Our warehouses keep goods on free-standing shelves, and the pickers walk to them. We want a low battery-driven robot that drives under a shelf, lifts it and carries it to the picker.

1. Volume: 300 robots a year, at a works cost of up to 9,000 euros each.
2. Load: 600 kg, shelf included. When carried, its centre of mass is up to 0.9 m above the floor and up to 70 mm from the shelf's middle.
3. Shelves: 900 mm square. The legs leave 750 mm clear on all four sides. The bearing beams underneath are 285 mm above the floor, on centre lines 760 mm apart. A carried shelf's feet must clear the floor by 25 mm.
4. The robot must be able to turn beneath a raised shelf while the shelf keeps its heading. A quarter turn between the two may take 3 s.
5. Raising or lowering may take 5 s.
6. Laden speed is at least 1.3 m/s. Floor edges are up to 4 mm high, and the body needs 20 mm of ground clearance.
7. Printed codes mark the floor's stopping points and the middle of each shelf's underside. The robot must stop within 10 mm of them.
8. The aisles are closed to people during work. The robot must still stop for an obstacle 1.5 m ahead, and have an emergency stop in reach at either end.
9. It runs 6 hours between charges, at 48 V. Our docks have two spring contacts, 38 mm apart and 98 mm above the floor, which push with 50 N together.
10. Mass is at most 160 kg, for our service lift table.
11. Conditions: indoors, dry, 5 to 40 °C, with cardboard dust.
12. The maker is a medium-sized machinery builder with assembly, welding and a small machine shop. Regional suppliers offer castings, forgings, plastics and rubber by any usual process, machining, gears, sheet and tube work, printing, coating and electronics.

---

**What the shelf leaves me**

The beams at 285 mm set the height. I settle on 259 mm lowered, which leaves 26 mm to drive in, and a stroke of 60. The height divides into 25 ground clearance, 6 floor plate, 25 lift base, 139 for the lift, 15 lift plate, 32 slewing ring, 12 top plate and 5 rubber.

The legs' inner corners stand 375 x 1.414 = 530 mm from the shelf's middle. Both ends of the body are therefore arcs about its centre, and it turns within a radius of 475. Over its screw heads it is 659 wide in a lane of 750.

**Keeping weight on the drive wheels**

Two driven wheels at mid-length turn the robot on the spot, and castors steady it. On a rigid chassis, a 4 mm edge under a castor can lift a drive wheel. Sprung drive wheels are the usual cure. A quick stop at 1.2 m/s² needs 740 x 1.2 = 890 N, so at a friction of 0.6 the wheels would have to press on the floor with 1,480 N. The empty robot weighs only 1,370 N, and would be lifted off its castors.

I use rockers instead. Each carries a drive wheel 125 ahead of its pivot and a castor 190 behind. A cross beam 340 ahead of the axle carries the two front castors. Three pivots always share a centred load in fixed proportions. The drive wheels get 340/465 x 190/315 = 44% of what the chassis carries, and about 47% of the total with the drives' own weight.

The arms are milled from 25 mm aluminium and swing 3 degrees either way on 20 mm pins in dry flanged bushes. Each drive wheel stands 40.5 outside its arm and each rear castor 48.5 inside. Weighted by their loads, the two offsets nearly cancel, so little tilting moment reaches the pivot.

**Driving, climbing and stopping**

- Starting at 0.5 m/s² with a rolling resistance of 2% takes 370 + 145 = 515 N, or 21 N m per wheel of 165 mm. A 750 W servo gives 2.39 x 16 = 38 N m through its reducer, 34 after losses.
- With the load centred, a pair of castors carries up to 2,100 N. With a radius of 32.5, a 4 mm edge asks 0.55 of that, 1,160 N, or 48 N m per wheel. With the load 70 mm too far forward, the front pair carries about 2,800 N and asks 1,540 N, or 64 N m per wheel. The drive peaks at 100, but the tyres then grip with only about 1,400 N at a friction of 0.6, so the robot needs some speed to get over. From a standstill the controller therefore takes the edge, which is entered in its map, at a slant of 5 degrees. The front castors stand 320 apart, so the second meets the edge 28 mm after the first, which climbs within 20. Each asks 1,540/2 = 770 N. As it runs 160 off centre, the drive wheel on its side needs 385 + 205 + 73 = 663 N, rolling resistance included, and its tyre grips with 700.
- With the load at 0.9 m, the laden centre of mass is about 0.75 m up. With the load 70 mm too far back, 68 mm remain to the rear pivots, so the robot tips back at 9.81 x 68/750 = 0.9 m/s². The controller starts at 0.5.
- With the load 70 mm too far forward and the brakes dropped in, a front castor sees about 2.3 kN. It is rated at 2.45.

**Lifting within 139 mm**

With the load off centre in a quick stop, the lift holds a moment of about 880 N m. A single central column would have some 80 mm of guide left after the stroke, and so 11 kN sideways on its bushes. It would also stand where the cameras must look.

Four Tr24 x 5 screws stand on a radius of 152. Each carries 1.6 kN, and up to 4.0 kN in that stop, while the opposite one is pulled up with 0.9 kN. Their double-row bearings take thrust both ways and have a static rating of 12 kN. Four motors would need three more servos, reducers and drive axes, so the cost aim decides for one motor. Its gear of 40 teeth drives the first screw's gear of 40, and a hollow central gear of 112 links that to the other three.

The load and the rising parts weigh 6.3 kN. The motor gives 2.39 x 12 = 28.7 N m at the screws, and with an overall efficiency of 0.22 that makes 28.7 x 6.28/0.005 x 0.22 = 8 kN. The lead angle is 4.2 degrees, below the friction angle of greased bronze on steel, so the load stays up without power.

Two ground posts of 25 mm take the side load. In a quick stop each gets 380 N at a lever of 86, or 28 MPa in its relief groove. Collars and caps on the posts stop the lift 2 mm beyond each end of the stroke.

**Holding the shelf still**

The top plate must reach beams 380 from the middle, so it is 860 long. On a small central bearing it would overhang by 300 or more. A slewing ring with screws on a 425 circle cuts the lever to 168. A beam with 4.1 kN then bends the 12 mm aluminium at 47 MPa on average. I estimate 95 beside the screws, where it yields at about 240, and 3 mm of sag. Steel of equal stiffness would be about 8 mm thick and weigh 26 kg instead of 13, which the margin in mass may not bear.

A 400 W servo turns the ring with 1.27 x 20 x 7.5 = 190 N m, 150 after losses. A 600 kg shelf 0.9 m square has 81 kg m², so a quarter turn takes about 1.9 s. Nothing electrical crosses the ring.

**A frame without tooling**

At 300 a year a laser-cut, welded frame needs only a jig. The floor is 6 mm S355, with webs on tabs and slots. A closed tube of 60 x 30 x 3 takes the front pivot's load across to the webs. The dowel holes for pivots and lift are reamed after welding, so that weld distortion doesn't set the wheels' direction.

**Covers, and what they may cost**

Injection moulds for two shells and two fascias might cost 200,000 euros. Over three years that is 220 euros a robot before any plastic. Vacuum-formed ABS needs simple tools. It asks for sloping walls, large radii and trimmed openings. Brackets are laser-cut and bent, and round parts are turned.

**Seeing, supply and cables**

One camera looks down through the hollow gear, and one looks up through the top plate's bore. A small lidar on the low front deck watches ahead. From 1.5 m/s the robot needs 1.5²/2.4 = 0.94 m to stop, inside the 1.3 m field.

A battery of 48 V and 25 Ah holds 1,200 Wh, or 200 W over six hours. It stands at the rear, with the charging contacts behind it. Motors, reducers, bearings, castors and electric units are bought.

Loops of cable lead to the motors on the rockers, and three follow the lift. Each ends in a clip on the chassis. Fixed runs are tied to webs, posts and trays.

**Order of assembly and service**

The frame is welded, reamed and coated. Rockers, beam and lift are built on the bench and set on dowels. Then come drives, trays, lift plate, ring, wheels, battery, covers and, last, the top plate. Each cover has one blind-mate plug.

With the top plate and front cover off, a wheel's or the lift's motor draws straight out of its reducer. Eye bolts fit four M8 threads in the lift plate. A key switch frees the wheel brakes, so that a stopped robot can be pushed; a flat one needs a hand charger first.

**Check against the brief**

- Load of 600 kg: met by calculation at the stated height and offset, except for the front castors under the brakes, which are still to be checked; a laden test follows.
- Fit under the shelf: met, with 26 mm above, 45 each side and 55 to the legs when turning.
- Feet clear of the floor: met, 34 less 3 of sag.
- Quarter turn and lift time: met by calculation, 1.9 s, and 3 s plus ramps.
- Speed and ground clearance: met, 1.5 m/s and 25 mm.
- Floor edges of 4 mm: met by calculation with the load centred. From a standstill with it 70 mm forward, the tyres lack 285 N of grip straight on, rolling resistance included. A slant of 5 degrees leaves 37 N, on an assumed friction and without the 10 mm of stopping error, so it isn't shown to do. It must be recalculated and tested before release, or the castors enlarged.
- Stopping within 10 mm: to be tested.
- Obstacle at 1.5 m: to be tested; 0.36 m of the field is left for reaction.
- Emergency stops: one at each end, 144 above the floor. With a shelf on, it stands about 33 inside the shelf's edge, so reach isn't shown; it must be tried, and the button moved if need be.
- Six hours: to be tested; it holds if the duty averages 200 W, but laden driving at 1.5 m/s alone takes 145 x 1.5 = 218 W. First the duty must be asked of the warehouse, and the battery sized to it.
- Docks: met in place and push, with pads 38 apart at 97.5, and 50 x 66.5/165 = 20 MPa in their bracket. They lie 15 behind the safety edge; whether the docks' contacts reach that far is to be asked.
- Mass: to be weighed. The 140 kg used above is an estimate from robots of this size; the model's pieces add up to roughly 155. An exact sum is due before release, and lighter parts if it passes 160.
- Dust, and 5 to 40 °C: sealed screw bearings and slewing ring, and a lift plate closed over the screws; both to be tested.
- Cost: not costed; the parts must be priced against the 9,000 euros before release. The single lift motor, formed covers and untooled sheet parts serve it.

Weak spots that I accept, but for the picker's reach and stops on the brakes alone, which stay open:
- The lidar is not rated to protect people, and there is none at the rear, so the robot reverses only to dock, at up to 0.15 m/s.
- The raised lift leaves finger gaps. These first two rest on the closed aisles, but the picker stands within reach of the robot. Before release, each picking place needs a gate that stays locked until the robot stands there, and holds both drives off while it is open. Until then the picker's protection is missed. The gate's fail-safe link to the robot has to be worked out with the warehouse, along with its input to the safety relay, whose twelve cable outlets are all taken. The model doesn't have this link, and it adds to the cost.
- The lift has no hand crank; a flat robot needs a hand charger to lower its shelf.
- The brakes alone ask for a friction of about 0.55 with the load centred, and more with it forward, so on a dusty floor the tyres may slide. How far must be worked out and measured, and the speed lowered if it passes 1.5 m.
- The front castors have little in reserve when the brakes drop in. That stop must be measured with the load forward, as brakes can bite harder than their rating; above 2.45 kN, stronger castors are needed.

design.py (build123d, millimetres) builds the pieces and their assembly, and ends with product, the parts list, where each made piece names the folder of its shop programs. Its other words: bodies: what moves as one, the first standing still; joins: how the copies of a body hold; joints: a tree, each at 0 in the pose drawn; stops: copies that meet at the end of a range; couples: gears, screws, belts and cables; rolls: how it runs on the floor; cables: drawn only; order: each copy with the way it comes from, and how far; show: about six seconds of the product at work; along: threaded on before the wire is fixed; carries: the load of its use; yearly: how many are made in a year; spec: the ratings, loads, sizes and flows of such a product; drives: what moves each axis; tools: tool points with their payload. Part 1 of 5:

FILE: design.py
"""Under-ride shelf-lifting robot, 600 kg: differential drive on rockers, four-screw lift, turntable. The front faces -y."""

import functools
import math
from collections import namedtuple

from build123d import *


LENGTH, WIDTH, HEIGHT = 950, 656, 259
STROKE, PAYLOAD = 60, 600
OVERRUN = 2  # from each end of the stroke to its hard stop
SIDES = (1, -1)  # the robot's left (+x), then its right
ENDS = (0, 180)  # front, then rear; the rear repeats the fascia, lights, stop button and safety edge

# Shell
BODY_R, HALF_W = 460, 327  # plan at the lower edge
CORNER_A, CORNER_D, CORNER_R = 22.5, 407, 32  # clipped corners: direction, distance from the centre, blend
HEM, DECK, CREASE, ROOF = 76, 175, 196, 237
DRAFT, BEVEL, WALL = 2, 25, 3
CREASE_R, ROOF_R, DECK_R = 20, 10, 7
NOSE_Y, NOSE_R, NOSE_DRAFT, NOSE_FOOT_R = 294, 60, 10, 8  # the raised centre, a wedge that the lidar sees past
FLANK_D, FLANK_A = 282, 42
SEAM, SEAM_NOTCH = 1, (6, 8)  # the seam opens into a notch above each wheel: its width and height
ROOF_HOLE_R, ROOF_HOLE_GAP = 240, 9
DIMPLE_AT = [(side * 128, -408) for side in SIDES]
DIMPLE_D, DIMPLE_FLOOR_D, DIMPLE_DEPTH = 32, 15, 9
LIDAR_Y, LIDAR_CUT = -401, (70, 68)
SHELL_SCREW_Y, SHELL_SCREW_PITCH, SHELL_SCREW_Z, BAND_SCREW_Z = 170, 30, 86, 60

# Fascia
FASCIA_TOP, FASCIA_HALF = 160, (286, 274)  # half widths at the lower and the upper edge
FASCIA_WALL, FASCIA_SET, FASCIA_GAP, FASCIA_BOND, BOND = 2.5, 0.4, 0.5, 0.25, 0.1
FASCIA_LAP_Z, FASCIA_LAP_X = 167, 297  # flange bonded behind the shell
FASCIA_R, END_DRAFT = BODY_R - FASCIA_SET, 25
RECESS_DEPTH, RECESS_Z, RECESS_R = 5, 127, 5
STOP_A, STOP_RECESS_W = 28.2, 42
PORT_A, PORT_RECESS_A, PORT_RECESS_W = -30, -28.3, 68
REAR_STOP_A, REAR_STOP_W, REAR_STOP_PITCH = 26, 80, 38  # the rear recesses are wider: stop button and charging socket
REAR_KEYS_A, REAR_KEYS_W, REAR_KEYS_PITCH = -26, 100, 32  # brake release, reset and power buttons
BUTTON_Z, PANEL_HOLE = 143.5, 22.3  # IEC 60947-5-1 panel hole
LENS_A, LENS_Z, LENS_L, LENS_H, LENS_CORNER = 29.2, 102, 118, 24, 3
LENS_WALL, LENS_LAP, LENS_GAP, LENS_FLUTE = 2, 3, 0.3, (1, 0.3)
LENS_BOSS_X, LENS_BOSS_D, LENS_DEPTH = 46, 6, 15
LIGHT_BOARD, LIGHT_SOCKET, BOARD_T = (102, 18), (-37, 0), 1.6
FACET_Y, FACET_Z, FACET_TILT, FACET_DRAFT = 456.5, 97.5, 20, 40  # the flat round the camera window
FACET_TOP, FACET_FOOT = (53, 14), (38, -20)  # half width, height from its middle
CHIN_R, CHIN_HALF = 461.5, 41
WINDOW_L, WINDOW_H, WINDOW_LAP, WINDOW_T = 84, 20, 2, 4

# Chassis
CLEARANCE, BASE_T = 25, 6
FLOOR = CLEARANCE + BASE_T
BAND_R, BAND_CORNER_D, BAND_ARC, BAND_BEND_R = 456, 404, 37, 28
BAND_T, BAND_Z = 3, (28, 75)
BAND_SLOT_A, BAND_SLOT_Y = 32, 256
BUMPER_Z, BUMPER_H, BUMPER_ARC, BUMPER_CORNER_R, BUMPER_END_Y = 53.5, 20, 33, 120, 272
BUMPER_GROOVE = (7, 1.2)  # between the profile's foot and its nose: distance from the band, radius
BUMPER_SCREW_A = (-28, -10, 10, 28)
WEB_X, WEB_T, WEB_H, WEB_Y = 160, 6, 80, (-273, 245)
WEB_STEP_Y, WEB_TAIL, WEB_BLEND_R = (-120, -90), (18, 40), 20  # ahead of its step a frame web is low, so that the lift's motor draws out over it
CROSS_Y, CROSS_HALF, RIB_Y, RIB_SHOULDER, RIB_NECK = 159, 316, 91, 175, (243, 14)  # web and rib run on under the rocker, past the seat's outer screws
TUBE_Y, TUBE_W, TUBE_H, TUBE_WALL, TUBE_R, TUBE_VENT = -255, 30, 60, 3, 6, 16  # EN 10219 hollow section
NOSE_RIB_X, NOSE_RIB_TAB = 52, 75
NOSE_RIB = [(0, 54), (20, 54), (50, 24), (115, 24), (135, 8)]  # distance ahead of the tube, height; the beam swings over it
WEB_HOLE, WEB_HOLE_PITCH, TIE_HOLE, TIE_ROWS = 36, 80, 7, 44  # lightening holes, and holes for cable ties
TAB_L, TAB_PLAY, WEB_TAB_Y, CROSS_TAB_X = 30, 0.3, (-170, 200), (-80, 80)
WHEEL_GAP, CASTOR_GAP_D = [(165, 50), (244, 76), (HALF_W, 76)], 132  # distance from the middle, half length
ARCH_R, SURROUND_R, SURROUND_T = 90, 114, 4
GUARD_R, GUARD_T, GUARD_W = 95, 2, 42
SHEET_T, BEND_R, THIN_T = 3, 3, 2  # brackets and trays
TAPPED_T = 4  # sheet that carries threads M4
BRACKET_W, BRACKET_T, BRACKET_Z = 48, 5, (48, 98)
POST_D, TRAY_Z = 12, 140
TRAY_POSTS = [(185, 105), (301, 236), (154, 364)]
WIRE_PLATE_X, WIRE_PLATE_Y, WIRE_POSTS, TIE_SLOT = (188, 272), (-104, 91), [(205, 76), (258, -96)], (3, 8)
DOWEL_D, DOWEL_L, DOWEL_OVERSIZE, DOWEL_SLOT = 6, 16, 0.01, (7, 11)  # ISO 2338 m6 in holes H7; the slot's length and depth
ACCESS_D = 14  # holes for a key

# Wheels
WHEEL_D, WHEEL_W, RIM_D, TRACK = 165, 44, 138, 602
AXLE_Z = WHEEL_D / 2
HUB_CAP_D, HUB_CAP_T, HUB_CAP_BOSS_D, HUB_CAP_PCD, HUB_CAP_SCREWS = 124, 7, 90, 108, 12
HUB_STRIP = (10, 50, 2)
HUB_ROOM_D, HUB_WEB, HUB_BOSS_D, HUB_BORE, HUB_PILOT_L = 96, 14, 70, 24, 3
FLANGE_D, FLANGE_PCD, FLANGE_PILOT, FLANGE_OUT = 63, 50, 31.5, 27  # the reducer's output flange, with six threads M6
TREAD_T = 6.5  # the tread wraps round a raised crown of the rim, which keys it
MOTOR_TILT = 3.5  # the motor's tail clears the base and the deck when the rocker swings

# Rockers, beam and castors
# The chassis stands on the three pivots, and the drive wheels carry 47% of the laden weight. The brakes give 1.7 m/s2, which asks a friction of 0.55; the quick stop's 1.2 asks 0.34.
# With 600 kg centred 1.05 m high all wheels stay down to 2.9 m/s2 in a stop, 2.1 sideways, 1.75 toward a front corner and 1.4 in a start.
# Laden, the controller starts and takes curves at 0.5 m/s2, and lifts only a shelf whose code it has centred; the load's centre belongs within 80 of the lift's axis.
ARM_T, ROCKER_X, PIVOT_Y, PIVOT_Z, SWING = 25, 260.5, 125, 70, 3
ROCKER_BOSS_R, ARM_TOP, ARM_RISE, ARM_LAND = 54, 126, 50, 10
BEAM_Y, BEAM_TOP = -340, 130
FRONT_CASTOR_X, REAR_CASTOR = 160, (212, 315)
CASTOR_H, CASTOR_D, CASTOR_TRAIL, CASTOR_PLATE, CASTOR_PLATE_T, CASTOR_HOLES = 88, 65, 22, 84, 5, 64
PAD_T, PAD_SCREW_PITCH, PAD_THREAD_L, PAD_LAND = 12, 36, 16, 60
PIN_D, PIN_PLAY, PIN_HEAD = 20, 0.04, (26, 3)
BUSH_D, BUSH_L, BUSH_FLANGE, BUSH_WALL = 23, 11.5, 30, 1.5
BUSH_BEND_R, BUSH_CHAMFER = 1.5, 1.7  # the radius under an ISO 3547 flange, and the chamfer of its seat
BUSH_OVERSIZE = 0.055  # wrapped bushes to ISO 3547 are sold so much over their size, outside and inside; a seat H7 closes them to size
SEAT_L, SEAT_W, SEAT_FOOT, SEAT_FLOOR, SEAT_H, SEAT_HOLES = 46, 57, (97, 10), 16, 60, (78, 30)
SEAT_GAP = ARM_T + 2 * BUSH_WALL + 0.4
SET_SCREW_X, SET_SCREW_L = 21, 10

# Lift
GEAR_M, SCREW_TEETH, CENTRE_TEETH, GEAR_W, GEAR_HUB, BACKLASH = 2, 40, 112, 16, (34, 4), 0.12
SCREW_R = GEAR_M * (SCREW_TEETH + CENTRE_TEETH) / 2
SCREW_X = SCREW_R / math.sqrt(2)
LIFT_DRIVE = (SCREW_X, -SCREW_X - GEAR_M * SCREW_TEETH)
LIFT_BASE, LIFT_BASE_T, LIFT_BASE_CORNER = (310, 304), 25, 40
WELD_ROOM, WELD_ROOM_END, WELD_ROOM_CUT = (4, 5), -130, 14  # a rebate that clears the webs' fillet welds: width and height, its front end, and the width of its cut
LIFT_BASE_SCREWS = [(a * x, b * y) for x, y in ((140, 48), (48, 130)) for a in SIDES for b in SIDES]
LIFT_BASE_DOWELS = [(0, way * 138) for way in SIDES]
LIFT_TOP = FLOOR + LIFT_BASE_T
JOURNAL_D = 20
BEARING_D, BEARING_W, BEARING_LAND, BEARING_PROUD = 47, 20.6, 28.5, 0.2  # double-row bearing 3204 in a seat H7; it takes thrust both ways
BEARING_SHOULDER_D, RETAINER, RETAINER_PCD, SPACER_D = 40, (74, 41, 4), 59, 28
CENTRE_SEAT, CAP_ROOM_D, SCREW_WAY_D = 175.94, 40, 28  # the seat is P7
LOCK_NUT_D, LOCK_NUT_H, TAB_WASHER, LOCK_TAB = 32, 6, (36, 26, 1), (4, 1.5)  # DIN 981 KM4 and DIN 5406 MB4; the slot for its tab
GEAR_Z = LIFT_TOP + 5
GEAR_TOP = GEAR_Z + GEAR_HUB[1] + GEAR_W
BEARING_TOP = LIFT_TOP + BEARING_PROUD
BEARING_Z = BEARING_TOP - BEARING_W
TR_D, TR_LEAD, TR_ROOT, TR_NUT_BORE, TR_NUT_ROOT, TR_TIP, TR_CHAMFER = 24, 5, 18.5, 19, 24.5, 1.8, 2.8  # ISO 2904 Tr24 x 5
COLLAR, RELIEF, SCREW_L = (30, 5), (18, 9), 124
NUT_Z, NUT_D, NUT_L, NUT_FLANGE, NUT_PCD = 101, 36, 40, (60, 10), 46
LEVEL_SCREWS, LEVEL_SCREW_L, LEVEL_TURN, LEVEL_SLOT, LEVEL_WASHER = 3, 25, 10, (6, 12), (10, 1)  # each nut is turned up to 10 degrees either way, 0.14 in height
VENT_D, VENT_DROP, GREASE_WAY = 3, 25, (2, 19)
CENTRE_BEARING, CENTRE_LIP_D, CENTRE_PILOT_L, CENTRE_PILOT_PLAY = (150, 176, 13), 170, 5, 0.1
CENTRE_HUB_BORE, CENTRE_HUB_PILOT, CENTRE_HUB_D, CENTRE_HUB_PCD, CLAMP_T = 114, 124, 158, 138, 4
CENTRE_Z = GEAR_TOP - GEAR_W
GUIDE_X, GUIDE_D, GUIDE_PLAY, GUIDE_COLLAR, GUIDE_PILOT = 135, 25, 0.04, (36, 27), (20, 9)
GUIDE_FOOT, GUIDE_FLATS, GUIDE_FOOT_HOLES = (60, 8), 38, (20, 44)
GUIDE_BUSH, GUIDE_SPAN, GUIDE_FLOAT = (28, 20), 50, 0.5
GUIDE_SLEEVE_D, GUIDE_ROOM_D, GUIDE_FLANGE, GUIDE_PCD, GUIDE_SPIGOT = 40, 34, (68, 10), 56, (40, 3)
GUIDE_Z = LIFT_TOP + GUIDE_COLLAR[1] + OVERRUN
END_CAP, STOP_CAP = (32, 5), (32, 8)
BRIDGE_W, BRIDGE_H, BRIDGE_T, BRIDGE_CORNER, BRIDGE_ROOM_D, BRIDGE_GAP, BRIDGE_HOLES = 94, 38, 11, 6, 92, (60, 40), 78
BRIDGE_DOWELS = [(side * 42, side * -29) for side in SIDES]
LIFT_PLATE_Z, LIFT_PLATE_T, LIFT_PLATE_R, LIFT_PLATE_STEP = 195, 15, 195, 2
LIFT_PLATE_BORE, LUG_R, LIFT_POCKET, HOIST_HOLES = 160, 40, 14, (80, 224)
PANE_D, PANE_T, PANE_PCD, PANE_WASHER = 200, 3, 180, (4.3, 8, 0.5)
FLOOR_PANE_D, FLOOR_PANE_PCD, CLAMP_BORE = CENTRE_HUB_BORE - 2, 100, 84
FLAG_Y, FLAG_W, FLAG_Z, FLAG_SCREW_Y = 120, 20, 120, (103, 93)
SWITCH_Y, SWITCH_GAP, SWITCH_L, SWITCH_FOOT = 130, 1.5, 40, [(-14, 146), (14, 146)]
SWITCH_Z, SWITCH_SETTING, SWITCH_CLIP_Z = (FLAG_Z, FLAG_Z + STROKE), 2, 157  # each switch is set up or down in its slot

# Grease nipples, DIN 71412 A
GREASE_NIPPLE_D = 6  # thread, major diameter
GREASE_NIPPLE_DEEP = 5.5  # length of the thread
GREASE_NIPPLE_AF = 7  # hexagon, across flats
GREASE_NIPPLE_BODY = 3  # height of the hexagon
GREASE_NIPPLE_ANGLE = 0  # the head's lean from the thread's axis
GREASE_NIPPLE_Z = 3  # height at which the head's axis leaves the thread's
GREASE_NIPPLE_OUT = 0  # along the head's axis to its foot
GREASE_NIPPLE_HEAD = 6.5  # diameter of the head's bead, which the coupler grips

# Turntable
RING_Z = LIFT_PLATE_Z + LIFT_PLATE_T
RING_BORE, RING_RACE, RING_H, RING_OFFSET, RING_INNER_PCD, RING_SCREWS = 350, 393, 26, 6, 370, 12
RING_PILOT = RING_BORE - 0.1
TURN_M, RING_TEETH, PINION_TEETH, TURN_W, PINION_HUB = 2.5, 180, 24, 18, (30, 4)
TURN_A, HOME_A = 116, 130  # pinion and home switch
NIP_LEG, NIP_GAP, NIP_SCREW = 25, 3, 18  # the pinion's guard: its legs, its gap under the top plate, its screws from the pinion's axis
TARGET_HEAD = (10, 4)  # ISO 4017 M6
PLATE_R, PLATE_W, PLATE_CORNER_A, PLATE_CORNER_D, PLATE_CORNER_R = 430, 608, 30, 396, 45
PLATE_T, MAT_T, PLATE_BORE, PLATE_PCD, PLATE_SCREWS, MAT_HOLE, MAT_SET = 12, 5, 285, 425, 8, 21, 1
PLATE_EDGE = 8  # the rim is bevelled from below to this thickness; the rest is thicker
PLATE_Z = HEIGHT - MAT_T - PLATE_T
INSET_Y, INSET, RATING_T = 308, (102, 66), 1
PLUG_AT, PLUG_D = [(side * 184, -223) for side in SIDES], 20
BORE_COLLAR_D, BORE_COLLAR_H = PLATE_BORE + 2 + 2 * THIN_T, 28
COLLAR_SEAT, COLLAR_GLUE = 4, 0.25  # its rebate in the top plate: depth, and gap for the adhesive

# Electrics
Servo = namedtuple("Servo", "size pilot pcd screw shaft shaft_l key case brake encoder rotor")
Reducer = namedtuple("Reducer", "size corner depth drop bell pilot pilot_l pcd screw screws servo ratio")
Shaft = namedtuple("Shaft", "d length shoulder key key_l key_depth hub_depth")  # keys to DIN 6885
Unit = namedtuple("Unit", "l w h holes")
SERVO_750 = Servo(80, 70, 90, 6, 19, 35, 6, 95, 40, 28, (42, 45))
SERVO_400 = Servo(60, 50, 70, 5, 14, 30, 5, 78, 34, 24, (31, 40))
SERVO_FLANGE, MOTOR_PLUGS = 8, ((20, 24, 20), (18, 20, 10))  # for power with the brake, and for the encoder
MOTOR_CABLE, TURN_CABLE = 11, 10  # flexing servo cables, 4 x 2.5 and 4 x 1.5 mm2, each with a brake pair and a screen
WHEEL_REDUCER = Reducer(104, 46, 80, 40, 85, 74, ARM_T, 90, 6, 6, SERVO_750, 16)
LIFT_REDUCER = Reducer(80, 8, 86, 44, 75, 60, 3, 75, 6, 4, SERVO_750, 12)
TURN_REDUCER = Reducer(60, 6, 90, 60, 60, 40, 3, 54, 5, 4, SERVO_400, 20)
LIFT_SHAFT = Shaft(JOURNAL_D, GEAR_HUB[1] + GEAR_W, LIFT_TOP + BRIDGE_H - GEAR_TOP, 6, 14, 3.5, 2.8)
TURN_SHAFT = Shaft(14, PINION_HUB[1] + TURN_W, LIFT_PLATE_T + RING_OFFSET - PINION_HUB[1], 5, 16, 3, 2.3)
BATTERY, BATTERY_Y, BATTERY_CLAMP_X, BATTERY_CLAMP_W, CLAMP_PLAY = (270, 135, 190), 342.5, 75, 36, 0.5
BATTERY_PAD, BATTERY_PAD_SET = (30, 20, 5.5), 15  # as squeezed, and so far from the rear face
BATTERY_TRAY_H, BATTERY_TRAY_PLAY, BATTERY_TRAY_SHORT = 22, 1, 6
DRIVE, DRIVE_X, DRIVE_Y, DRIVE_Z, DRIVE_FOOT = Unit(126, 90, 36, 138), 265, -189, 85, (18, 110)
DRIVE_PLUG, DRIVE_PLUG_OUT, DRIVE_PLUG_LEVELS = (16, 30, 18), 16, (14.5, 21.5)  # an angled plug; its place and its two cables' heights over the drive
MOTOR_PLUG_LEVELS, SPEED_LEVEL = (16.5, 25.5), 7.5  # likewise, for a motor cable and its neighbour, and for the speed signals
CONTROLLER, CONTROLLER_AT, CONTROLLER_HOLES = (132, 220, 50), (222, 226), (100, 180)
CONVERTER, CONVERTER_AT = Unit(100, 70, 34, 112), (-80, 222)
CONTACTOR, CONTACTOR_AT, CHARGE_CONTACTOR_AT = Unit(46, 46, 52, 58), (35, 218), (207, 205)
PRECHARGE, PRECHARGE_AT = Unit(40, 22, 20, 52), (35, 256)
RESISTOR, RESISTOR_AT = Unit(140, 60, 30, 152), (-45, -197)
FUSE, FUSE_AT = Unit(60, 26, 20, 72), (105, 225)
RELAY, RELAY_AT, SPEED_SOCKETS = Unit(100, 45, 42, 112), (-180, 180), [(-24, -4), (-24, 12)]
RADIO, RADIO_AT = Unit(76, 56, 26, 88), (-238, 285)
SPEAKER, SPEAKER_AT = Unit(40, 40, 22, 52), (-167, 300)
EAR_T = 3
IO_BOARD, IO_BOARD_AT, IO_BOARD_HOLES, STANDOFF_H = (70, 110), (-242, 175), (60, 100), 8
IO_SOCKETS = {"supply": (-15, 43), "controller": (21, 0), "safety": (4, 0), "radio": (-8, 0)}
IO_LIGHT_SOCKETS = [(-19, -10 - 11 * k) for k in range(2)]
COVER_PLUG, COVER_NOSE, COVER_FLOAT, COVER_SOCKET = (36, 40, 24), (28, 12, 12), 1, Unit(36, 22, 30, 52)
FRONT_PLUG_AT, REAR_PLUG_Y, REAR_PLUG_Z = (-255, -308), 190, 169
LIDAR_BASE, LIDAR_Z, LIDAR_HEAD_D, LIDAR_TOP, LIDAR_HOLES = (66, 64, 40), 133, 45, 221, [(x, y) for x in (-20, 20) for y in (2, 20)]
LIDAR_WEB_Y, LIDAR_BRACKET_W, NOSE_SCREWS = -421, 64, [(-20, -440), (20, -440)]
DEPTH_CAMERA, DEPTH_CAMERA_HOLES = (90, 23, 25), 44
CONTACT_WEB_Y, CONTACT_NOSE, CONTACT_HOLES, CONTACT_PAD_X = 421, (74, 14), 44, 19
CONTACT_BRACKET_W, CONTACT_FOOT = 110, (47, 438)
CAMERA, CAMERA_BRIDGE = Unit(50, 50, 30, 66), (100, 82)
RING_LIGHT, CAMERA_LENS, CAMERA_GLASS_D, POLARISER_T = (46, 5), (18, 14), 13, 1.5
LENS_GASKET = (22, 2)  # as squeezed
GASKET = (25, 0.8)  # as squeezed
Clip = namedtuple("Clip", "d reach w screw")
PAIR_CLIP, LEAD_CLIP, CLIP_BAND = Clip(18, 17, 12, 5), Clip(3.6, 8, 7, 3), 1
WHEEL_CLIP_AT, TRAY_CLIP_AT = [(side * 305, -110) for side in SIDES], (-168, 108)
LOOP_BAY, LOOP_BAY_Y = 11, (117, 190)  # the safety tray is cut back where the turntable's motor cable swings: depth, and from where to where
TRIM_L, TRIM_DEPTH, TRIM_WALL, TRIM_Y = 110, 8, 1.5, -180
BUTTON_PANEL = FASCIA_WALL + GASKET[1]

# Threads: pitch; socket head: diameter, height, key; button head likewise; countersunk head: diameter, key
PITCH = {3: 0.5, 4: 0.7, 5: 0.8, 6: 1, 8: 1.25, 10: 1.5}
CLEAR = {3: 3.4, 4: 4.5, 5: 5.5, 6: 6.6, 8: 9, 10: 11}
COUNTERBORE = {4: 8, 5: 10, 6: 11, 8: 15}
SOCKET_HEAD = {4: (7, 4, 3), 5: (8.5, 5, 4), 6: (10, 6, 5), 8: (13, 8, 6)}
BUTTON_HEAD = {3: (5.7, 1.65, 2), 4: (7.6, 2.2, 2.5), 5: (9.5, 2.75, 3), 6: (10.5, 3.3, 4), 8: (14, 4.4, 5)}
SUNK_HEAD = {4: (8.96, 2.5), 5: (11.2, 3), 6: (13.44, 4), 8: (17.92, 5), 10: (22.4, 6)}
LEAD_IN, RELIEF_W, PILOT_PLAY, SPIGOT_PLAY = 0.5, 2, 0.02, 0.04
LOW, HIGH = (Align.CENTER, Align.CENTER, Align.MIN), (Align.CENTER, Align.CENTER, Align.MAX)


def sin(degrees):
    return math.sin(math.radians(degrees))


def cos(degrees):
    return math.cos(math.radians(degrees))


def tan(degrees):
    return math.tan(math.radians(degrees))


def polar(r, degrees):
    return (r * cos(degrees), r * sin(degrees))


def ring_of(diameter, count, start=0):
    return [polar(diameter / 2, start + 360 * k / count) for k in range(count)]


def corners(dx, dy):
    return [(a * dx / 2, b * dy / 2) for a in SIDES for b in SIDES]


def frame(at, z, x=None):
    return Plane(at, x_dir=x, z_dir=z).location


def at_height(points, z):
    return [Pos(x, y, z) for x, y in points]


def from_below(points, z=0):
    return [Location((x, y, z), (180, 0, 0)) for x, y in points]


def rod(d, z0, z1, mode=Mode.ADD):
    """A cylinder on the z axis, at the current locations."""
    with Locations((0, 0, z0)):
        Cylinder(d / 2, z1 - z0, align=LOW, mode=mode)


def slab(l, w, z0, z1, mode=Mode.ADD):
    """A block on the z axis, at the current locations."""
    with Locations((0, 0, z0)):
        Box(l, w, z1 - z0, align=LOW, mode=mode)


def drilled(d, depth):
    rod(d, -depth, 0, Mode.SUBTRACT)


def tapped(size, depth):
    """A blind thread, drilled three pitches deeper."""
    drilled(size, depth)
    drilled(size - PITCH[size], depth + 3 * PITCH[size])


def counterbored(size, sink, depth):
    drilled(COUNTERBORE[size], sink)
    drilled(CLEAR[size], depth)


def countersunk(size, depth):
    """For an ISO 10642 head."""
    head = SUNK_HEAD[size][0] / 2
    Cone(1, head, head - 1, align=HIGH, mode=Mode.SUBTRACT)
    drilled(CLEAR[size], depth)


def dowel_slot(pair):
    """Of two dowels, the first stands in a hole, and the second in this slot, which points at the first."""
    (x0, y0), (x1, y1) = pair
    with BuildSketch() as slot:
        with Locations((x1, y1)):
            SlotOverall(DOWEL_SLOT[0], DOWEL_D, rotation=math.degrees(math.atan2(y1 - y0, x1 - x0)))
    return slot.sketch


def grinding_relief(d, z):
    """A half-round groove in a shaft."""
    with Locations((0, 0, z)):
        Torus(d / 2, RELIEF_W / 2, mode=Mode.SUBTRACT)


def rims(part, *circles):
    """The round edges of a part with the given (diameter, z)."""
    edges = part.edges().filter_by(GeomType.CIRCLE)
    return [e for e in edges if any(abs(2 * e.radius - d) < 0.005 and abs(e.arc_center.Z - z) < 0.005 for d, z in circles)]


def bent_section(points, t, r):
    """The section of a bent strip: its one face runs through the points, and the metal lies to the left."""
    line = [Vector(*p) for p in points]
    ways = [(b - a).normalized() for a, b in zip(line, line[1:])]
    lefts = [Vector(-w.Y, w.X) for w in ways]
    mitres = [lefts[0], *((a + b) / (1 + a.dot(b)) for a, b in zip(lefts, lefts[1:])), lefts[-1]]
    back = [p + m * t for p, m in zip(line, mitres)]
    with BuildSketch() as section:
        Polygon(*[(p.X, p.Y) for p in line + back[::-1]], align=None)
        for k in range(1, len(line) - 1):
            inner, outer = (back[k], line[k]) if ways[k].dot(lefts[k - 1]) > 0 else (line[k], back[k])
            fillet(section.vertices().sort_by_distance(inner)[0], r)
            fillet(section.vertices().sort_by_distance(outer)[0], r + t)
    return section.sketch


@functools.cache
def gear_outline(module, teeth):
    """Involute teeth of 20 degrees, with a gap on the x axis."""
    pitch_r = module * teeth / 2
    base_r, tip_r, root_r = pitch_r * cos(20), pitch_r + module, pitch_r - 1.25 * module
    start_r = max(base_r, root_r)

    def involute(r):
        angle = math.acos(min(base_r / r, 1))
        return math.degrees(math.tan(angle) - angle)

    half_gap = math.degrees((math.pi * module / 2 + BACKLASH) / 2 / pitch_r) - involute(pitch_r)
    flank = [(r, half_gap + involute(r)) for r in (start_r + (tip_r - start_r) * f for f in (0, 0.1, 0.3, 0.6, 1))]
    step, foot, tip, edges = 360 / teeth, flank[0][1], flank[-1][1], []
    for k in range(teeth):
        a = k * step
        edges.append(Edge.make_three_point_arc(*(polar(root_r, a + b) for b in (-foot, 0, foot))))
        edges.append(Edge.make_three_point_arc(*(polar(tip_r, a + b) for b in (tip, step / 2, step - tip))))
        for way in SIDES:
            edges.append(Edge.make_spline([Vector(polar(r, a + way * b)) for r, b in flank]))
            if start_r > root_r:
                edges.append(Edge.make_line(polar(root_r, a + way * foot), polar(start_r, a + way * foot)))
    face = Face(Wire(edges))
    return face if face.normal_at().Z > 0 else -face


def thread_groove(root_d, open_d, z):
    """One right-handed turn of a trapezoidal groove of 30 degrees, which starts on the x axis at height z."""
    wide = TR_TIP / 2 + abs(open_d - root_d) / 2 * tan(15)
    with BuildPart() as groove:
        with BuildLine() as path:
            Helix(TR_LEAD, TR_LEAD, root_d / 2, center=(0, 0, z))
        with BuildSketch(Plane.XZ):
            Polygon((root_d / 2, z - TR_TIP / 2), (open_d / 2, z - wide), (open_d / 2, z + wide), (root_d / 2, z + TR_TIP / 2), align=None)
        sweep(path=path.line, is_frenet=True)
    return groove.part


# ---------------------------------------------------------------- shells and fascia

ARCH = frame((0, 0, AXLE_Z), (1, 0, 0), (0, 1, 0))
TURN_DRIVE = polar(TURN_M * (RING_TEETH + PINION_TEETH) / 2, TURN_A)
HOME_SWITCH = polar(PLATE_PCD / 2, HOME_A)
FACET = frame((0, -FACET_Y, FACET_Z), (0, -cos(FACET_TILT), sin(FACET_TILT)), (1, 0, 0))


def on_fascia(angle, z, depth=0):
    """A frame on the fascia's face, or so far behind it: z points out, y up."""
    r = FASCIA_R - (z - HEM) * tan(DRAFT)
    return Rot(0, 0, angle) * frame((0, -r, z), (0, -cos(DRAFT), sin(DRAFT)), (1, 0, 0)) * Pos(0, 0, -depth)


def on_side(side, y):
    """A frame on the shell's side at a screw: z points out."""
    return frame((side * (HALF_W - (SHELL_SCREW_Z - HEM) * tan(DRAFT)), y, SHELL_SCREW_Z), (side * cos(DRAFT), 0, sin(DRAFT)))


def side_screws(end):
    return [on_side(side, end * SHELL_SCREW_Y + way * SHELL_SCREW_PITCH / 2) for side in SIDES for way in SIDES]


STOP_SEAT = on_fascia(STOP_A, BUTTON_Z, RECESS_DEPTH)
PORT_RECESS = on_fascia(PORT_RECESS_A, BUTTON_Z, RECESS_DEPTH)
PORT_SEAT = PORT_RECESS * Pos(FASCIA_R * tan(PORT_A - PORT_RECESS_A), 0, 0)
REAR_STOP_RECESS, REAR_KEYS_RECESS = (on_fascia(angle, BUTTON_Z, RECESS_DEPTH) for angle in (REAR_STOP_A, REAR_KEYS_A))
FRONT_SEATS = [STOP_SEAT, PORT_SEAT]
REAR_SEATS = [*(REAR_STOP_RECESS * Pos(side * REAR_STOP_PITCH / 2, 0, 0) for side in SIDES), *(REAR_KEYS_RECESS * Pos(k * REAR_KEYS_PITCH, 0, 0) for k in (-1, 0, 1))]
LENS_SEATS = [on_fascia(side * LENS_A, LENS_Z) for side in SIDES]


def shell_plan(inset, z):
    """The shell's outline at height z, so far inside its skin."""
    inset += (z - HEM) * tan(DRAFT)
    with BuildSketch() as plan:
        Circle(BODY_R - inset)
        Rectangle(2 * (HALF_W - inset), LENGTH, mode=Mode.INTERSECT)
        for side in SIDES:
            Rectangle(2 * (CORNER_D - inset), 2 * LENGTH, rotation=side * CORNER_A, mode=Mode.INTERSECT)
        fillet(plan.vertices(), CORNER_R - inset)
    return plan.sketch.moved(Pos(0, 0, z))


def lift_plate_plan(grow=0):
    """A disc with a lug for the turning drive and the home switch; grown, it is the opening in the roof."""
    with BuildSketch() as plan:
        with Locations(TURN_DRIVE):
            Circle(LUG_R + grow)
        with Locations(Rot(0, 0, TURN_A)):
            Rectangle(math.hypot(*TURN_DRIVE), 2 * (LUG_R + grow), align=(Align.MIN, Align.CENTER))
        with Locations(Rot(0, 0, HOME_A) * Pos(PLATE_PCD / 4, 0)):
            SlotCenterToCenter(PLATE_PCD / 2, 2 * (16 + grow))
        if grow:  # the rear shell slides off past the pinion's guard
            with Locations(TURN_DRIVE):
                Rectangle(2 * (LUG_R + grow), 2 * LUG_R, align=(Align.CENTER, Align.MAX))
        Circle(ROOF_HOLE_R if grow else LIFT_PLATE_R)
        offset(amount=8)  # out and back in, which rounds the inside corners
        offset(amount=-8)
    return plan.sketch


@functools.cache
def shell_body(inset, front, low=HEM):
    """The solid inside the shell's skin, so far in from it."""
    crease, roof, deck = CREASE - inset * tan((BEVEL + DRAFT) / 2), ROOF - inset, DECK - inset
    with BuildPart() as body:
        extrude(shell_plan(inset, low), amount=crease - low, taper=DRAFT)
        extrude(body.faces().sort_by(Axis.Z)[-1], amount=roof - crease, taper=BEVEL)
        fillet(body.edges().filter_by(Plane.XY).filter_by_position(Axis.Z, crease - 0.1, crease + 0.1), CREASE_R - inset)
        fillet(body.faces().sort_by(Axis.Z)[-1].edges(), ROOF_R - inset)
        if front:
            with BuildPart(mode=Mode.SUBTRACT) as scoop:  # the lidar's field of view
                nose, flank, far = NOSE_Y - inset * tan(45 - NOSE_DRAFT / 2), FLANK_D - inset * tan(45 - NOSE_DRAFT / 2), HALF_W + 30
                x, y = (flank - nose * cos(FLANK_A)) / sin(FLANK_A), (flank - far * sin(FLANK_A)) / cos(FLANK_A)
                with BuildSketch(Plane.XY.offset(deck)) as wedge:
                    Polygon((-far, -LENGTH), (far, -LENGTH), (far, -y), (x, -nose), (-x, -nose), (-far, -y), align=None)
                    fillet(wedge.vertices().filter_by_position(Axis.X, -x - 1, x + 1), NOSE_R - inset)
                extrude(amount=ROOF - DECK + 20, taper=-NOSE_DRAFT)
                foot = scoop.faces().sort_by(Axis.Z)[0].edges().filter_by(lambda e: abs(e.center().X) < far - 1 and e.center().Y > -BODY_R)
                fillet(foot, NOSE_FOOT_R + inset)
            fillet(body.edges(Select.NEW), DECK_R - inset)
            slope = (DIMPLE_D - DIMPLE_FLOOR_D) / 2 / DIMPLE_DEPTH
            floor_r = DIMPLE_FLOOR_D / 2 + inset * (math.hypot(1, slope) - slope)
            with Locations(*at_height(DIMPLE_AT, deck)):
                Cone(floor_r, floor_r + slope * DIMPLE_DEPTH, DIMPLE_DEPTH, align=HIGH, mode=Mode.SUBTRACT)
            fillet(rims(body, (2 * (floor_r + slope * DIMPLE_DEPTH), deck)), DECK_R - inset)
    return body.part


def fascia_opening(shrink=0, top=FASCIA_TOP):
    """Seen from the front; it runs on below the shell."""
    slope = (FASCIA_HALF[0] - FASCIA_HALF[1]) / (FASCIA_TOP - HEM)
    right = [(FASCIA_HALF[0] - shrink - slope * (z - HEM), z) for z in (HEM - 30, top)]
    with BuildSketch() as opening:
        Polygon(*right, *[(-x, z) for x, z in right[::-1]], align=None)
        fillet(opening.vertices().group_by(Axis.Y)[-1], 3)
    return Plane.XZ * opening.sketch


def lidar_opening():
    with BuildSketch() as opening:
        with Locations((0, LIDAR_Y)):
            RectangleRounded(*LIDAR_CUT, 3.5)
    return opening.sketch


def shell_half(front):
    way = -1 if front else 1
    with BuildPart() as shell:
        add(shell_body(0, front))
        add(shell_body(WALL, front, HEM - 1), mode=Mode.SUBTRACT)
        split(bisect_by=Plane((0, way * SEAM / 2, 0), z_dir=(0, way, 0)))
        with Locations(ARCH):
            Cylinder(SURROUND_R + FASCIA_GAP, LENGTH, mode=Mode.SUBTRACT)
        with BuildSketch(Plane(ARCH)):
            with Locations((0, SURROUND_R)):
                SlotOverall(2 * SEAM_NOTCH[1], SEAM_NOTCH[0], rotation=90)
        extrude(amount=HALF_W, both=True, mode=Mode.SUBTRACT)
        extrude(lift_plate_plan(ROOF_HOLE_GAP).moved(Pos(0, 0, CREASE)), amount=HEIGHT, mode=Mode.SUBTRACT)
        extrude(fascia_opening(), amount=LENGTH, dir=(0, way, 0), mode=Mode.SUBTRACT)
        with Locations(*side_screws(way)):
            rod(CLEAR[6], -2 * WALL, 1, Mode.SUBTRACT)  # wide, so that the plastic can grow
        if front:
            extrude(lidar_opening().moved(Pos(0, 0, DECK)), amount=2 * WALL, both=True, mode=Mode.SUBTRACT)
            with Locations(*at_height(DIMPLE_AT, DECK - DIMPLE_DEPTH)):
                drilled(CLEAR[6], 2 * WALL)
    return shell.part


def make_front_shell():
    return shell_half(True)


def make_rear_shell():
    return shell_half(False)


@functools.cache
def fascia_body(inset, front, low=HEM - 10, high=FASCIA_LAP_Z + 10):
    """The solid behind the fascia's skin: a flange, the raised panel, its chin and two recesses."""
    lap = WALL + FASCIA_BOND
    with BuildPart() as panel:
        top = FASCIA_TOP - FASCIA_GAP - inset * tan(22.5)
        radius = lambda depth, z: BODY_R - depth - inset - (z - HEM) * tan(DRAFT)
        step = lap - FASCIA_SET
        with BuildSketch(Plane.XZ):
            Polygon((0, low), (radius(FASCIA_SET, low), low), (radius(FASCIA_SET, top - step), top - step), (radius(lap, top) - 1, top + 1), (0, top + 1), align=None)
        revolve(axis=Axis.Z)
        extrude(fascia_opening(FASCIA_GAP + inset / 2, high), amount=LENGTH, mode=Mode.INTERSECT)
        for side in SIDES:  # draft on the panel's ends
            foot, head = (Vector(side * (x - FASCIA_GAP), -math.sqrt((radius(lap, z) + inset) ** 2 - (x - FASCIA_GAP) ** 2), z) for x, z in zip(FASCIA_HALF, (HEM, FASCIA_TOP)))
            out = Plane(foot, z_dir=(foot - head).cross(Vector(sin(END_DRAFT), side * cos(END_DRAFT), 0)))
            split(bisect_by=out.offset(-inset), keep=Keep.BOTTOM)
    with BuildPart() as body:
        extrude(shell_plan(lap + inset, low), amount=high - low, taper=DRAFT)
        add(panel.part)
        with BuildSketch(Plane.XY.offset(low)):
            half = CHIN_HALF - inset * tan(12)
            edge = math.sqrt((CHIN_R - inset) ** 2 - half**2)
            with BuildLine():
                ThreePointArc((-half, -edge), (0, inset - CHIN_R), (half, -edge))
                Polyline((half, -edge), (half + 20, 10 - edge), (-half - 20, 10 - edge), (-half, -edge))
            make_face()
        extrude(amount=FACET_Z + 4 - low)
        with BuildSketch(Plane(FACET).offset(-inset)) as facet:
            Polygon(FACET_FOOT, FACET_TOP, (-FACET_TOP[0], FACET_TOP[1]), (-FACET_FOOT[0], FACET_FOOT[1]), align=None)
            fillet(facet.vertices(), 3)
            if inset:
                offset(amount=inset * tan(45 - FACET_DRAFT / 2))
        extrude(amount=20, taper=-FACET_DRAFT, mode=Mode.SUBTRACT)
        recesses = ((STOP_SEAT, STOP_RECESS_W), (PORT_RECESS, PORT_RECESS_W)) if front else ((REAR_STOP_RECESS, REAR_STOP_W), (REAR_KEYS_RECESS, REAR_KEYS_W))
        for seat, width in recesses:
            grow = inset * tan(22.5)
            with BuildSketch(Plane(seat).offset(-inset)):
                with Locations((0, RECESS_Z - BUTTON_Z - grow)):
                    RectangleRounded(width + 2 * grow, high - RECESS_Z + 20, RECESS_R + grow, align=(Align.CENTER, Align.MIN))
            extrude(amount=2 * RECESS_DEPTH, taper=-45, mode=Mode.SUBTRACT)
    return body.part


FASCIA_BACK_Y = -(CORNER_D - WALL - 12 - FASCIA_LAP_X * cos(CORNER_A)) / sin(CORNER_A)


def lens_opening():
    with BuildSketch() as opening:
        RectangleRounded(LENS_L + 2 * LENS_GAP, LENS_H + 2 * LENS_GAP, LENS_CORNER + LENS_GAP)
    return opening.sketch


WINDOW_CUT = frame((FACET * Pos(0, 0, -FASCIA_WALL / 2)).position, (0, -1, 0), (1, 0, 0))


def window_opening():
    """It is cut level, through the leaning facet."""
    with BuildSketch() as opening:
        SlotOverall(WINDOW_L + 2 * LENS_GAP, (WINDOW_H + 2 * LENS_GAP) * cos(FACET_TILT) + FASCIA_WALL * sin(FACET_TILT))
    return opening.sketch


def fascia_panel(front):
    with BuildPart() as fascia:
        add(fascia_body(0, front))
        with Locations((0, FASCIA_BACK_Y, HEM)):
            Box(2 * FASCIA_LAP_X, BODY_R, FASCIA_LAP_Z - HEM, align=(Align.CENTER, Align.MAX, Align.MIN), mode=Mode.INTERSECT)
        add(fascia_body(FASCIA_WALL, front), mode=Mode.SUBTRACT)
        with Locations(*(FRONT_SEATS if front else REAR_SEATS)):
            drilled(PANEL_HOLE, 2 * FASCIA_WALL)
        for seat in LENS_SEATS:
            extrude(seat * lens_opening(), amount=10, both=True, mode=Mode.SUBTRACT)
        extrude(WINDOW_CUT * window_opening(), amount=6, both=True, mode=Mode.SUBTRACT)
    return fascia.part


def make_fascia():
    return fascia_panel(True)


def make_rear_fascia():
    return fascia_panel(False)


LENS_R = FASCIA_R - (LENS_Z - HEM) * tan(DRAFT)


def behind_lens(depth):
    """All that lies more than so far behind the lens's curved face."""
    with BuildPart() as drum:
        with Locations((0, 0, -LENS_R)):
            Cylinder(LENS_R - depth, 4 * LENS_H, rotation=(-90, 0, 0))
    return drum.part


LENS_FLANGE = FASCIA_WALL + BOND


def lens_room():
    with BuildPart() as room:
        with BuildSketch(Plane.XY.offset(-10)):
            RectangleRounded(LENS_L - 2 * LENS_WALL, LENS_H - 2 * LENS_WALL, LENS_CORNER - 1)
        extrude(amount=10, taper=1.5)
        add(behind_lens(LENS_WALL), mode=Mode.INTERSECT)
    return room.part


def make_lens():
    with BuildPart() as lens:
        with BuildSketch(Plane.XY.offset(-10)):
            RectangleRounded(LENS_L + 0.3, LENS_H + 0.3, LENS_CORNER)
        extrude(amount=11, taper=1.5)
        add(behind_lens(0), mode=Mode.INTERSECT)
        with BuildPart():  # flange, bonded behind the fascia
            with BuildSketch(Plane.XY.offset(-10)):
                RectangleRounded(LENS_L + 2 * LENS_LAP, LENS_H + 2 * LENS_LAP, LENS_CORNER + LENS_LAP)
            extrude(amount=10)
            add(behind_lens(LENS_FLANGE), mode=Mode.INTERSECT)
        add(behind_lens(LENS_FLANGE + LENS_WALL), mode=Mode.SUBTRACT)
        add(lens_room(), mode=Mode.SUBTRACT)
        with Locations(*[(0, side * LENS_H / 6, -LENS_R) for side in SIDES]):  # two flutes along the face
            Torus(LENS_R + LENS_FLUTE[0] - LENS_FLUTE[1], LENS_FLUTE[0], rotation=(-90, 0, 0), mode=Mode.SUBTRACT)
        with Locations(*[(side * LENS_BOSS_X, 0, -LENS_DEPTH) for side in SIDES]):  # bosses for the light board
            Cone(LENS_BOSS_D / 2 - 0.2, LENS_BOSS_D / 2, LENS_DEPTH - 3.6, align=LOW)
            Cone(1.2, 1.1, 10, align=LOW, mode=Mode.SUBTRACT)
    return lens.part


def make_light_board():
    with BuildPart() as board:
        with BuildSketch():
            RectangleRounded(*LIGHT_BOARD, 1)
            with GridLocations(2 * LENS_BOSS_X, 0, 2, 1):
                Circle(1.6, mode=Mode.SUBTRACT)
        extrude(amount=BOARD_T)
    return board.part


def make_camera_window():
    with BuildPart() as window:
        with BuildSketch():
            with Locations((0, WINDOW_LAP - 0.5)):
                SlotOverall(WINDOW_L + 2 * WINDOW_LAP, WINDOW_H + 2 * WINDOW_LAP)  # flange
        extrude(amount=WINDOW_T - FASCIA_WALL)
        with BuildSketch():
            SlotOverall(WINDOW_L, WINDOW_H)
        extrude(amount=WINDOW_T)
    return window.part


def make_wheel_surround():
    with BuildPart() as surround:
        with BuildSketch():
            Circle(SURROUND_R)
            Circle(ARCH_R, mode=Mode.SUBTRACT)
            split(bisect_by=Plane((0, BAND_Z[0] - AXLE_Z, 0), z_dir=(0, 1, 0)))
        extrude(amount=SURROUND_T)
    return surround.part


# ---------------------------------------------------------------- chassis

SEAT_AT = [*(Pos(side * ROCKER_X, PIVOT_Y, FLOOR) for side in SIDES), Pos(0, BEAM_Y, FLOOR) * Rot(0, 0, -90)]
CASTOR_XY = [*((side * REAR_CASTOR[0], REAR_CASTOR[1]) for side in SIDES), *((side * FRONT_CASTOR_X, BEAM_Y) for side in SIDES)]
SCREW_XY = ring_of(2 * SCREW_R, 4, -45)
TRAY_POST_XY = [(side * x, y) for side in SIDES for x, y in TRAY_POSTS]
TUBE_FRONT, TUBE_L = TUBE_Y - TUBE_W / 2, 2 * WEB_X - WEB_T
BATTERY_REAR = BATTERY_Y + BATTERY[1] / 2
DRIVE_FOOT_XY = [(side * (DRIVE_X + DRIVE_FOOT[0]), DRIVE_Y + way * DRIVE_FOOT[1] / 2) for side in SIDES for way in SIDES]
CLAMP_FOOT_XY = [(side * BATTERY_CLAMP_X + way * 9, BATTERY_REAR + 16) for side in SIDES for way in SIDES]
CONTACT_FOOT_XY = [(side * CONTACT_FOOT[0], CONTACT_FOOT[1]) for side in SIDES]
CONVERTER_PLACE, CONTACTOR_PLACE, FUSE_PLACE = Pos(*CONVERTER_AT, FLOOR), Pos(*CONTACTOR_AT, FLOOR), Pos(*FUSE_AT, FLOOR) * Rot(0, 0, 90)
CHARGE_CONTACTOR_PLACE, PRECHARGE_PLACE, RESISTOR_PLACE = at_height([CHARGE_CONTACTOR_AT, PRECHARGE_AT, RESISTOR_AT], FLOOR)
WIRE_POST_XY = [(side * x, y) for side in SIDES for x, y in WIRE_POSTS]
SOCKET_POST_XY = [(FRONT_PLUG_AT[0], FRONT_PLUG_AT[1] + way * COVER_SOCKET.holes / 2) for way in SIDES]

SHORT_POST_XY, LONG_POST_XY = TRAY_POST_XY + WHEEL_CLIP_AT + SOCKET_POST_XY, DIMPLE_AT + WIRE_POST_XY
BRIDGE_XY = [(LIFT_DRIVE[0] + x, LIFT_DRIVE[1] + y) for x, y in corners(BRIDGE_HOLES, BRIDGE_HOLES)]


def ear_holes(place, unit):
    return [place * Pos(side * unit.holes / 2, 0, EAR_T) for side in SIDES]


def plan_of(places):
    return [(p.position.X, p.position.Y) for p in places]


SEAT_SCREW_AT = [seat * hole for seat in SEAT_AT for hole in at_height(corners(*SEAT_HOLES), SEAT_FOOT[1])]
POWER_SCREW_AT = [*ear_holes(CONVERTER_PLACE, CONVERTER), *ear_holes(CONTACTOR_PLACE, CONTACTOR), *ear_holes(FUSE_PLACE, FUSE), *ear_holes(CHARGE_CONTACTOR_PLACE, CONTACTOR),
                  *ear_holes(PRECHARGE_PLACE, PRECHARGE), *ear_holes(RESISTOR_PLACE, RESISTOR)]
SEAT_DOWELS = [(side * SEAT_HOLES[0] / 2, 0) for side in SIDES]
BASE_DOWELS = plan_of(seat * hole for seat in SEAT_AT for hole in at_height(SEAT_DOWELS, 0)) + LIFT_BASE_DOWELS
BASE_M6 = plan_of(SEAT_SCREW_AT) + LIFT_BASE_SCREWS
BASE_M5 = plan_of(POWER_SCREW_AT) + DRIVE_FOOT_XY + CLAMP_FOOT_XY + NOSE_SCREWS + CONTACT_FOOT_XY


def band_plan(inset):
    """The outline of the band round the chassis, so far inside its face."""
    with BuildSketch() as plan:
        Circle(BAND_R - inset)
        with Locations(Rot(0, 0, 0), Rot(0, 0, 180)):  # the arcs run out in short straights
            reach = (BAND_R - inset) / sin(BAND_ARC)
            x, y = polar(BAND_R - inset, 90 - BAND_ARC)
            Polygon((0, 0), (x, -y), (reach, 0), (x, y), align=None)
        Rectangle(2 * (HALF_W - inset), LENGTH, mode=Mode.INTERSECT)
        for side in SIDES:
            Rectangle(2 * (BAND_CORNER_D - inset), 2 * LENGTH, rotation=side * CORNER_A, mode=Mode.INTERSECT)
        fillet(plan.vertices().filter_by(lambda v: math.hypot(v.X, v.Y) > 300 and abs(v.X) > x + 1), BAND_BEND_R - inset)
    return plan.sketch


def wheel_gap():
    """Room for a wheel and its reducer to swing."""
    with BuildSketch() as gap:
        Polygon(*[(x, -y) for x, y in WHEEL_GAP], *WHEEL_GAP[::-1], align=None)
        fillet(gap.vertices().filter_by_position(Axis.X, 0, HALF_W - 1), 25)
    return gap.sketch


def make_base_plate():
    with BuildPart() as plate:
        with BuildSketch():
            add(band_plan(BAND_T))
            for turn in ENDS:
                add(wheel_gap().moved(Rot(0, 0, turn)), mode=Mode.SUBTRACT)
            with Locations(*CASTOR_XY):
                Circle(CASTOR_GAP_D / 2, mode=Mode.SUBTRACT)
            Circle(CENTRE_HUB_BORE / 2, mode=Mode.SUBTRACT)  # the floor camera looks through here
            with Locations(*SCREW_XY):
                Circle(BEARING_SHOULDER_D / 2 + 1, mode=Mode.SUBTRACT)
            with Locations(*BRIDGE_XY):  # the lift's drive comes off from below
                Circle(ACCESS_D / 2, mode=Mode.SUBTRACT)
            with Locations(*[(side * WEB_X, y) for side in SIDES for y in WEB_TAB_Y], *[(side * NOSE_RIB_X, TUBE_FRONT - NOSE_RIB_TAB) for side in SIDES]):
                Rectangle(WEB_T + TAB_PLAY, TAB_L + TAB_PLAY, mode=Mode.SUBTRACT)
            with Locations(*[(x, CROSS_Y) for x in CROSS_TAB_X]):
                Rectangle(TAB_L + TAB_PLAY, WEB_T + TAB_PLAY, mode=Mode.SUBTRACT)
        extrude(amount=BASE_T)
        with Locations(*at_height(BASE_M6, BASE_T)):
            drilled(6, BASE_T)
        with Locations(*at_height(BASE_M5, BASE_T)):
            drilled(5, BASE_T)
        with Locations(*at_height(BASE_DOWELS, BASE_T)):  # reamed after welding; they set the wheels parallel and the lift on their axis
            drilled(DOWEL_D, BASE_T)
        with Locations(*from_below(SHORT_POST_XY + LONG_POST_XY)):
            countersunk(5, BASE_T)
    return plate.part


def tabs(places):
    """Tabs under a web, which stand in the base plate's slots."""
    with Locations(*[(x, 0) for x in places]):
        Rectangle(TAB_L, BASE_T - 1, align=(Align.CENTER, Align.MAX))


def make_frame_web():
    (front, rear), (low, high) = WEB_Y, WEB_STEP_Y
    with BuildPart() as web:
        with BuildSketch() as outline:
            Polygon((front, 0), (rear, 0), (rear, WEB_TAIL[1]), (rear - WEB_TAIL[0], WEB_H), (high, WEB_H), (low, TUBE_H), (front, TUBE_H), align=None)
            fillet(outline.vertices().filter_by_position(Axis.X, low, high), WEB_BLEND_R / 2)
            tabs(WEB_TAB_Y)
            with Locations((CROSS_Y, WEB_H)):
                Rectangle(WEB_T + TAB_PLAY, WEB_H + TAB_PLAY, mode=Mode.SUBTRACT)  # cross lap
            with Locations((0, WEB_H / 2)), GridLocations(WEB_HOLE_PITCH, 0, 2, 1):
                Circle(WEB_HOLE / 2, mode=Mode.SUBTRACT)
            with Locations((TUBE_Y, TUBE_H / 2)):
                Circle(TUBE_VENT / 2, mode=Mode.SUBTRACT)
        extrude(amount=WEB_T / 2, both=True)
    return web.part


def cross_web_holes():
    """The cables that cross the robot are tied to the web, through its small holes."""
    with BuildSketch() as holes:
        with Locations((0, WEB_H / 2)):
            with GridLocations(WEB_HOLE_PITCH, 0, 3, 1):
                Circle(WEB_HOLE / 2)
            with GridLocations(WEB_HOLE_PITCH, TIE_ROWS, 4, 2):
                Circle(TIE_HOLE / 2)
    return holes.sketch


def make_front_cross_tube():
    """Its closed section takes the nose ribs' moment across to the frame webs."""
    with BuildPart() as tube:
        with BuildSketch(Plane.YZ):
            RectangleRounded(TUBE_W, TUBE_H, TUBE_R)
            RectangleRounded(TUBE_W - 2 * TUBE_WALL, TUBE_H - 2 * TUBE_WALL, TUBE_R - TUBE_WALL, mode=Mode.SUBTRACT)
        extrude(amount=TUBE_L / 2, both=True)
    return tube.part


def make_nose_rib():
    """One stands on each side of the beam's seat, and leads its load into the cross tube; x runs forward."""
    with BuildPart() as rib:
        with BuildSketch() as outline:
            Polygon((0, 0), (NOSE_RIB[-1][0], 0), *NOSE_RIB[::-1], align=None)
            fillet(outline.vertices().filter_by_position(Axis.X, 1, NOSE_RIB[-1][0] - 1), WEB_BLEND_R)
            tabs([NOSE_RIB_TAB])
        extrude(amount=WEB_T / 2, both=True)
    return rib.part


def outrigger(start):
    """The outline of a web from x = start outward, past a rocker's seat."""
    with BuildSketch() as outline:
        Polygon((start, 0), (CROSS_HALF, 0), (CROSS_HALF, RIB_NECK[1]), RIB_NECK, (RIB_SHOULDER, WEB_H), (start, WEB_H), align=None)
        fillet(outline.vertices().sort_by_distance((*RIB_NECK, 0))[0], WEB_BLEND_R)
    return outline.sketch


def make_rear_cross_web():
    with BuildPart() as web:
        with BuildSketch():
            add(outrigger(0))
            mirror(about=Plane.YZ)
            tabs(CROSS_TAB_X)
            with GridLocations(2 * WEB_X, 0, 2, 1):
                Rectangle(WEB_T + TAB_PLAY, WEB_H + TAB_PLAY, mode=Mode.SUBTRACT)  # cross lap
            add(cross_web_holes(), mode=Mode.SUBTRACT)
        extrude(amount=WEB_T / 2, both=True)
    return web.part


def make_seat_rib():
    """With the rear cross web on the seat's other side, it leads a rocker's load into the frame web."""
    with BuildPart() as rib:
        extrude(outrigger(WEB_X + WEB_T / 2), amount=WEB_T / 2, both=True)
    return rib.part


BAND_SCREWS = [frame((side * HALF_W, -SHELL_SCREW_Y + way * SHELL_SCREW_PITCH / 2, BAND_SCREW_Z), (side, 0, 0)) for side in SIDES for way in SIDES]
BUMPER_SCREWS = [Rot(0, 0, a) * frame((0, BAND_T - BAND_R, BUMPER_Z), (0, 1, 0)) for a in BUMPER_SCREW_A]


def make_band():
    """Half of the band, from wheel to wheel; the safety edge turns in through a slot at each corner."""
    with BuildPart() as band:
        with BuildSketch(Plane.XY.offset(BAND_Z[0])):
            add(band_plan(0))
            add(band_plan(BAND_T), mode=Mode.SUBTRACT)
            split(bisect_by=Plane.XZ.offset(ARCH_R))
        extrude(amount=BAND_Z[1] - BAND_Z[0])
        with Locations(ARCH):
            Cylinder(SURROUND_R + FASCIA_GAP, LENGTH, mode=Mode.SUBTRACT)
        with BuildSketch(Plane.XY.offset(BUMPER_Z)):
            near, far = polar(BAND_R - 40, BAND_SLOT_A - 90), polar(BAND_R + 40, BAND_SLOT_A - 90)
            Polygon(near, far, (HALF_W + 40, far[1]), (HALF_W + 40, -BAND_SLOT_Y), (near[0], -BAND_SLOT_Y), align=None)
            mirror(about=Plane.YZ)
        extrude(amount=BUMPER_H / 2 + FASCIA_GAP, both=True, mode=Mode.SUBTRACT)
        with Locations(Rot(0, 0, BAND_ARC) * Pos(0, -BAND_R, BUMPER_Z), Pos(-HALF_W, -BAND_SLOT_Y - 0.5, BUMPER_Z) * Rot(0, 0, 90)):
            Box(1, 4 * BAND_T, BUMPER_Z, align=HIGH, mode=Mode.SUBTRACT)  # relief slits, so that the strips bend freely
        with Locations(*BAND_SCREWS):
            countersunk(4, BAND_T)
        with Locations(*BUMPER_SCREWS):
            rod(CLEAR[4], -2 * BAND_T, 1, Mode.SUBTRACT)
    return band.part


def make_arch_plate():
    """Ties the two bands together over the wheel."""
    with BuildPart() as arch:
        with BuildSketch():
            Circle(SURROUND_R - 4)
            with Locations((0, BAND_Z[1] - 3 - AXLE_Z)):
                Rectangle(2 * (SHELL_SCREW_Y - BRACKET_W / 2 - 8), AXLE_Z, align=(Align.CENTER, Align.MAX))
            Circle(GUARD_R, mode=Mode.SUBTRACT)
            split(bisect_by=Plane((0, FLOOR - AXLE_Z, 0), z_dir=(0, 1, 0)))
        extrude(amount=SHEET_T)
    return arch.part


def make_dust_guard():
    with BuildPart() as guard:
        with BuildSketch():
            Circle(GUARD_R + GUARD_T)
            Circle(GUARD_R, mode=Mode.SUBTRACT)
            split(bisect_by=Plane.ZX)
        extrude(amount=GUARD_W)
    return guard.part


BRACKET_BAND_HOLES = [frame((0, side * SHELL_SCREW_PITCH / 2, BAND_SCREW_Z - HEM), (1, 0, 0)) for side in SIDES]
BRACKET_SHELL_HOLES = [Pos(WALL - HALF_W, 0, -HEM) * on_side(1, side * SHELL_SCREW_PITCH / 2) * Pos(0, 0, -WALL) for side in SIDES]


def make_shell_bracket():
    """Its origin lies on the band's inner face, at the shell's lower edge; +x points out."""
    low, high = BRACKET_Z[0] - HEM, BRACKET_Z[1] - HEM
    with BuildPart() as bracket:
        extrude(Plane.XZ * bent_section([(0, low), (0, 0), (-high * tan(DRAFT), high)], BRACKET_T, BRACKET_T), amount=BRACKET_W / 2, both=True)
        with Locations(*BRACKET_BAND_HOLES):
            Hole(2)
        with Locations(*BRACKET_SHELL_HOLES):
            Hole(2.5)
    return bracket.part


def spacer_post(length):
    with BuildPart() as post:
        rod(POST_D, 0, length)
        chamfer(post.edges().filter_by(GeomType.CIRCLE), LEAD_IN)
        with Locations(Pos(0, 0, length), Rot(180, 0, 0)):
            tapped(5, 13)
    return post.part


TRAY_POST_L, DECK_POST_L = TRAY_Z - FLOOR, DECK - DIMPLE_DEPTH - WALL - FLOOR


def make_tray_post():
    return spacer_post(TRAY_POST_L)


def make_deck_post():
    return spacer_post(DECK_POST_L)
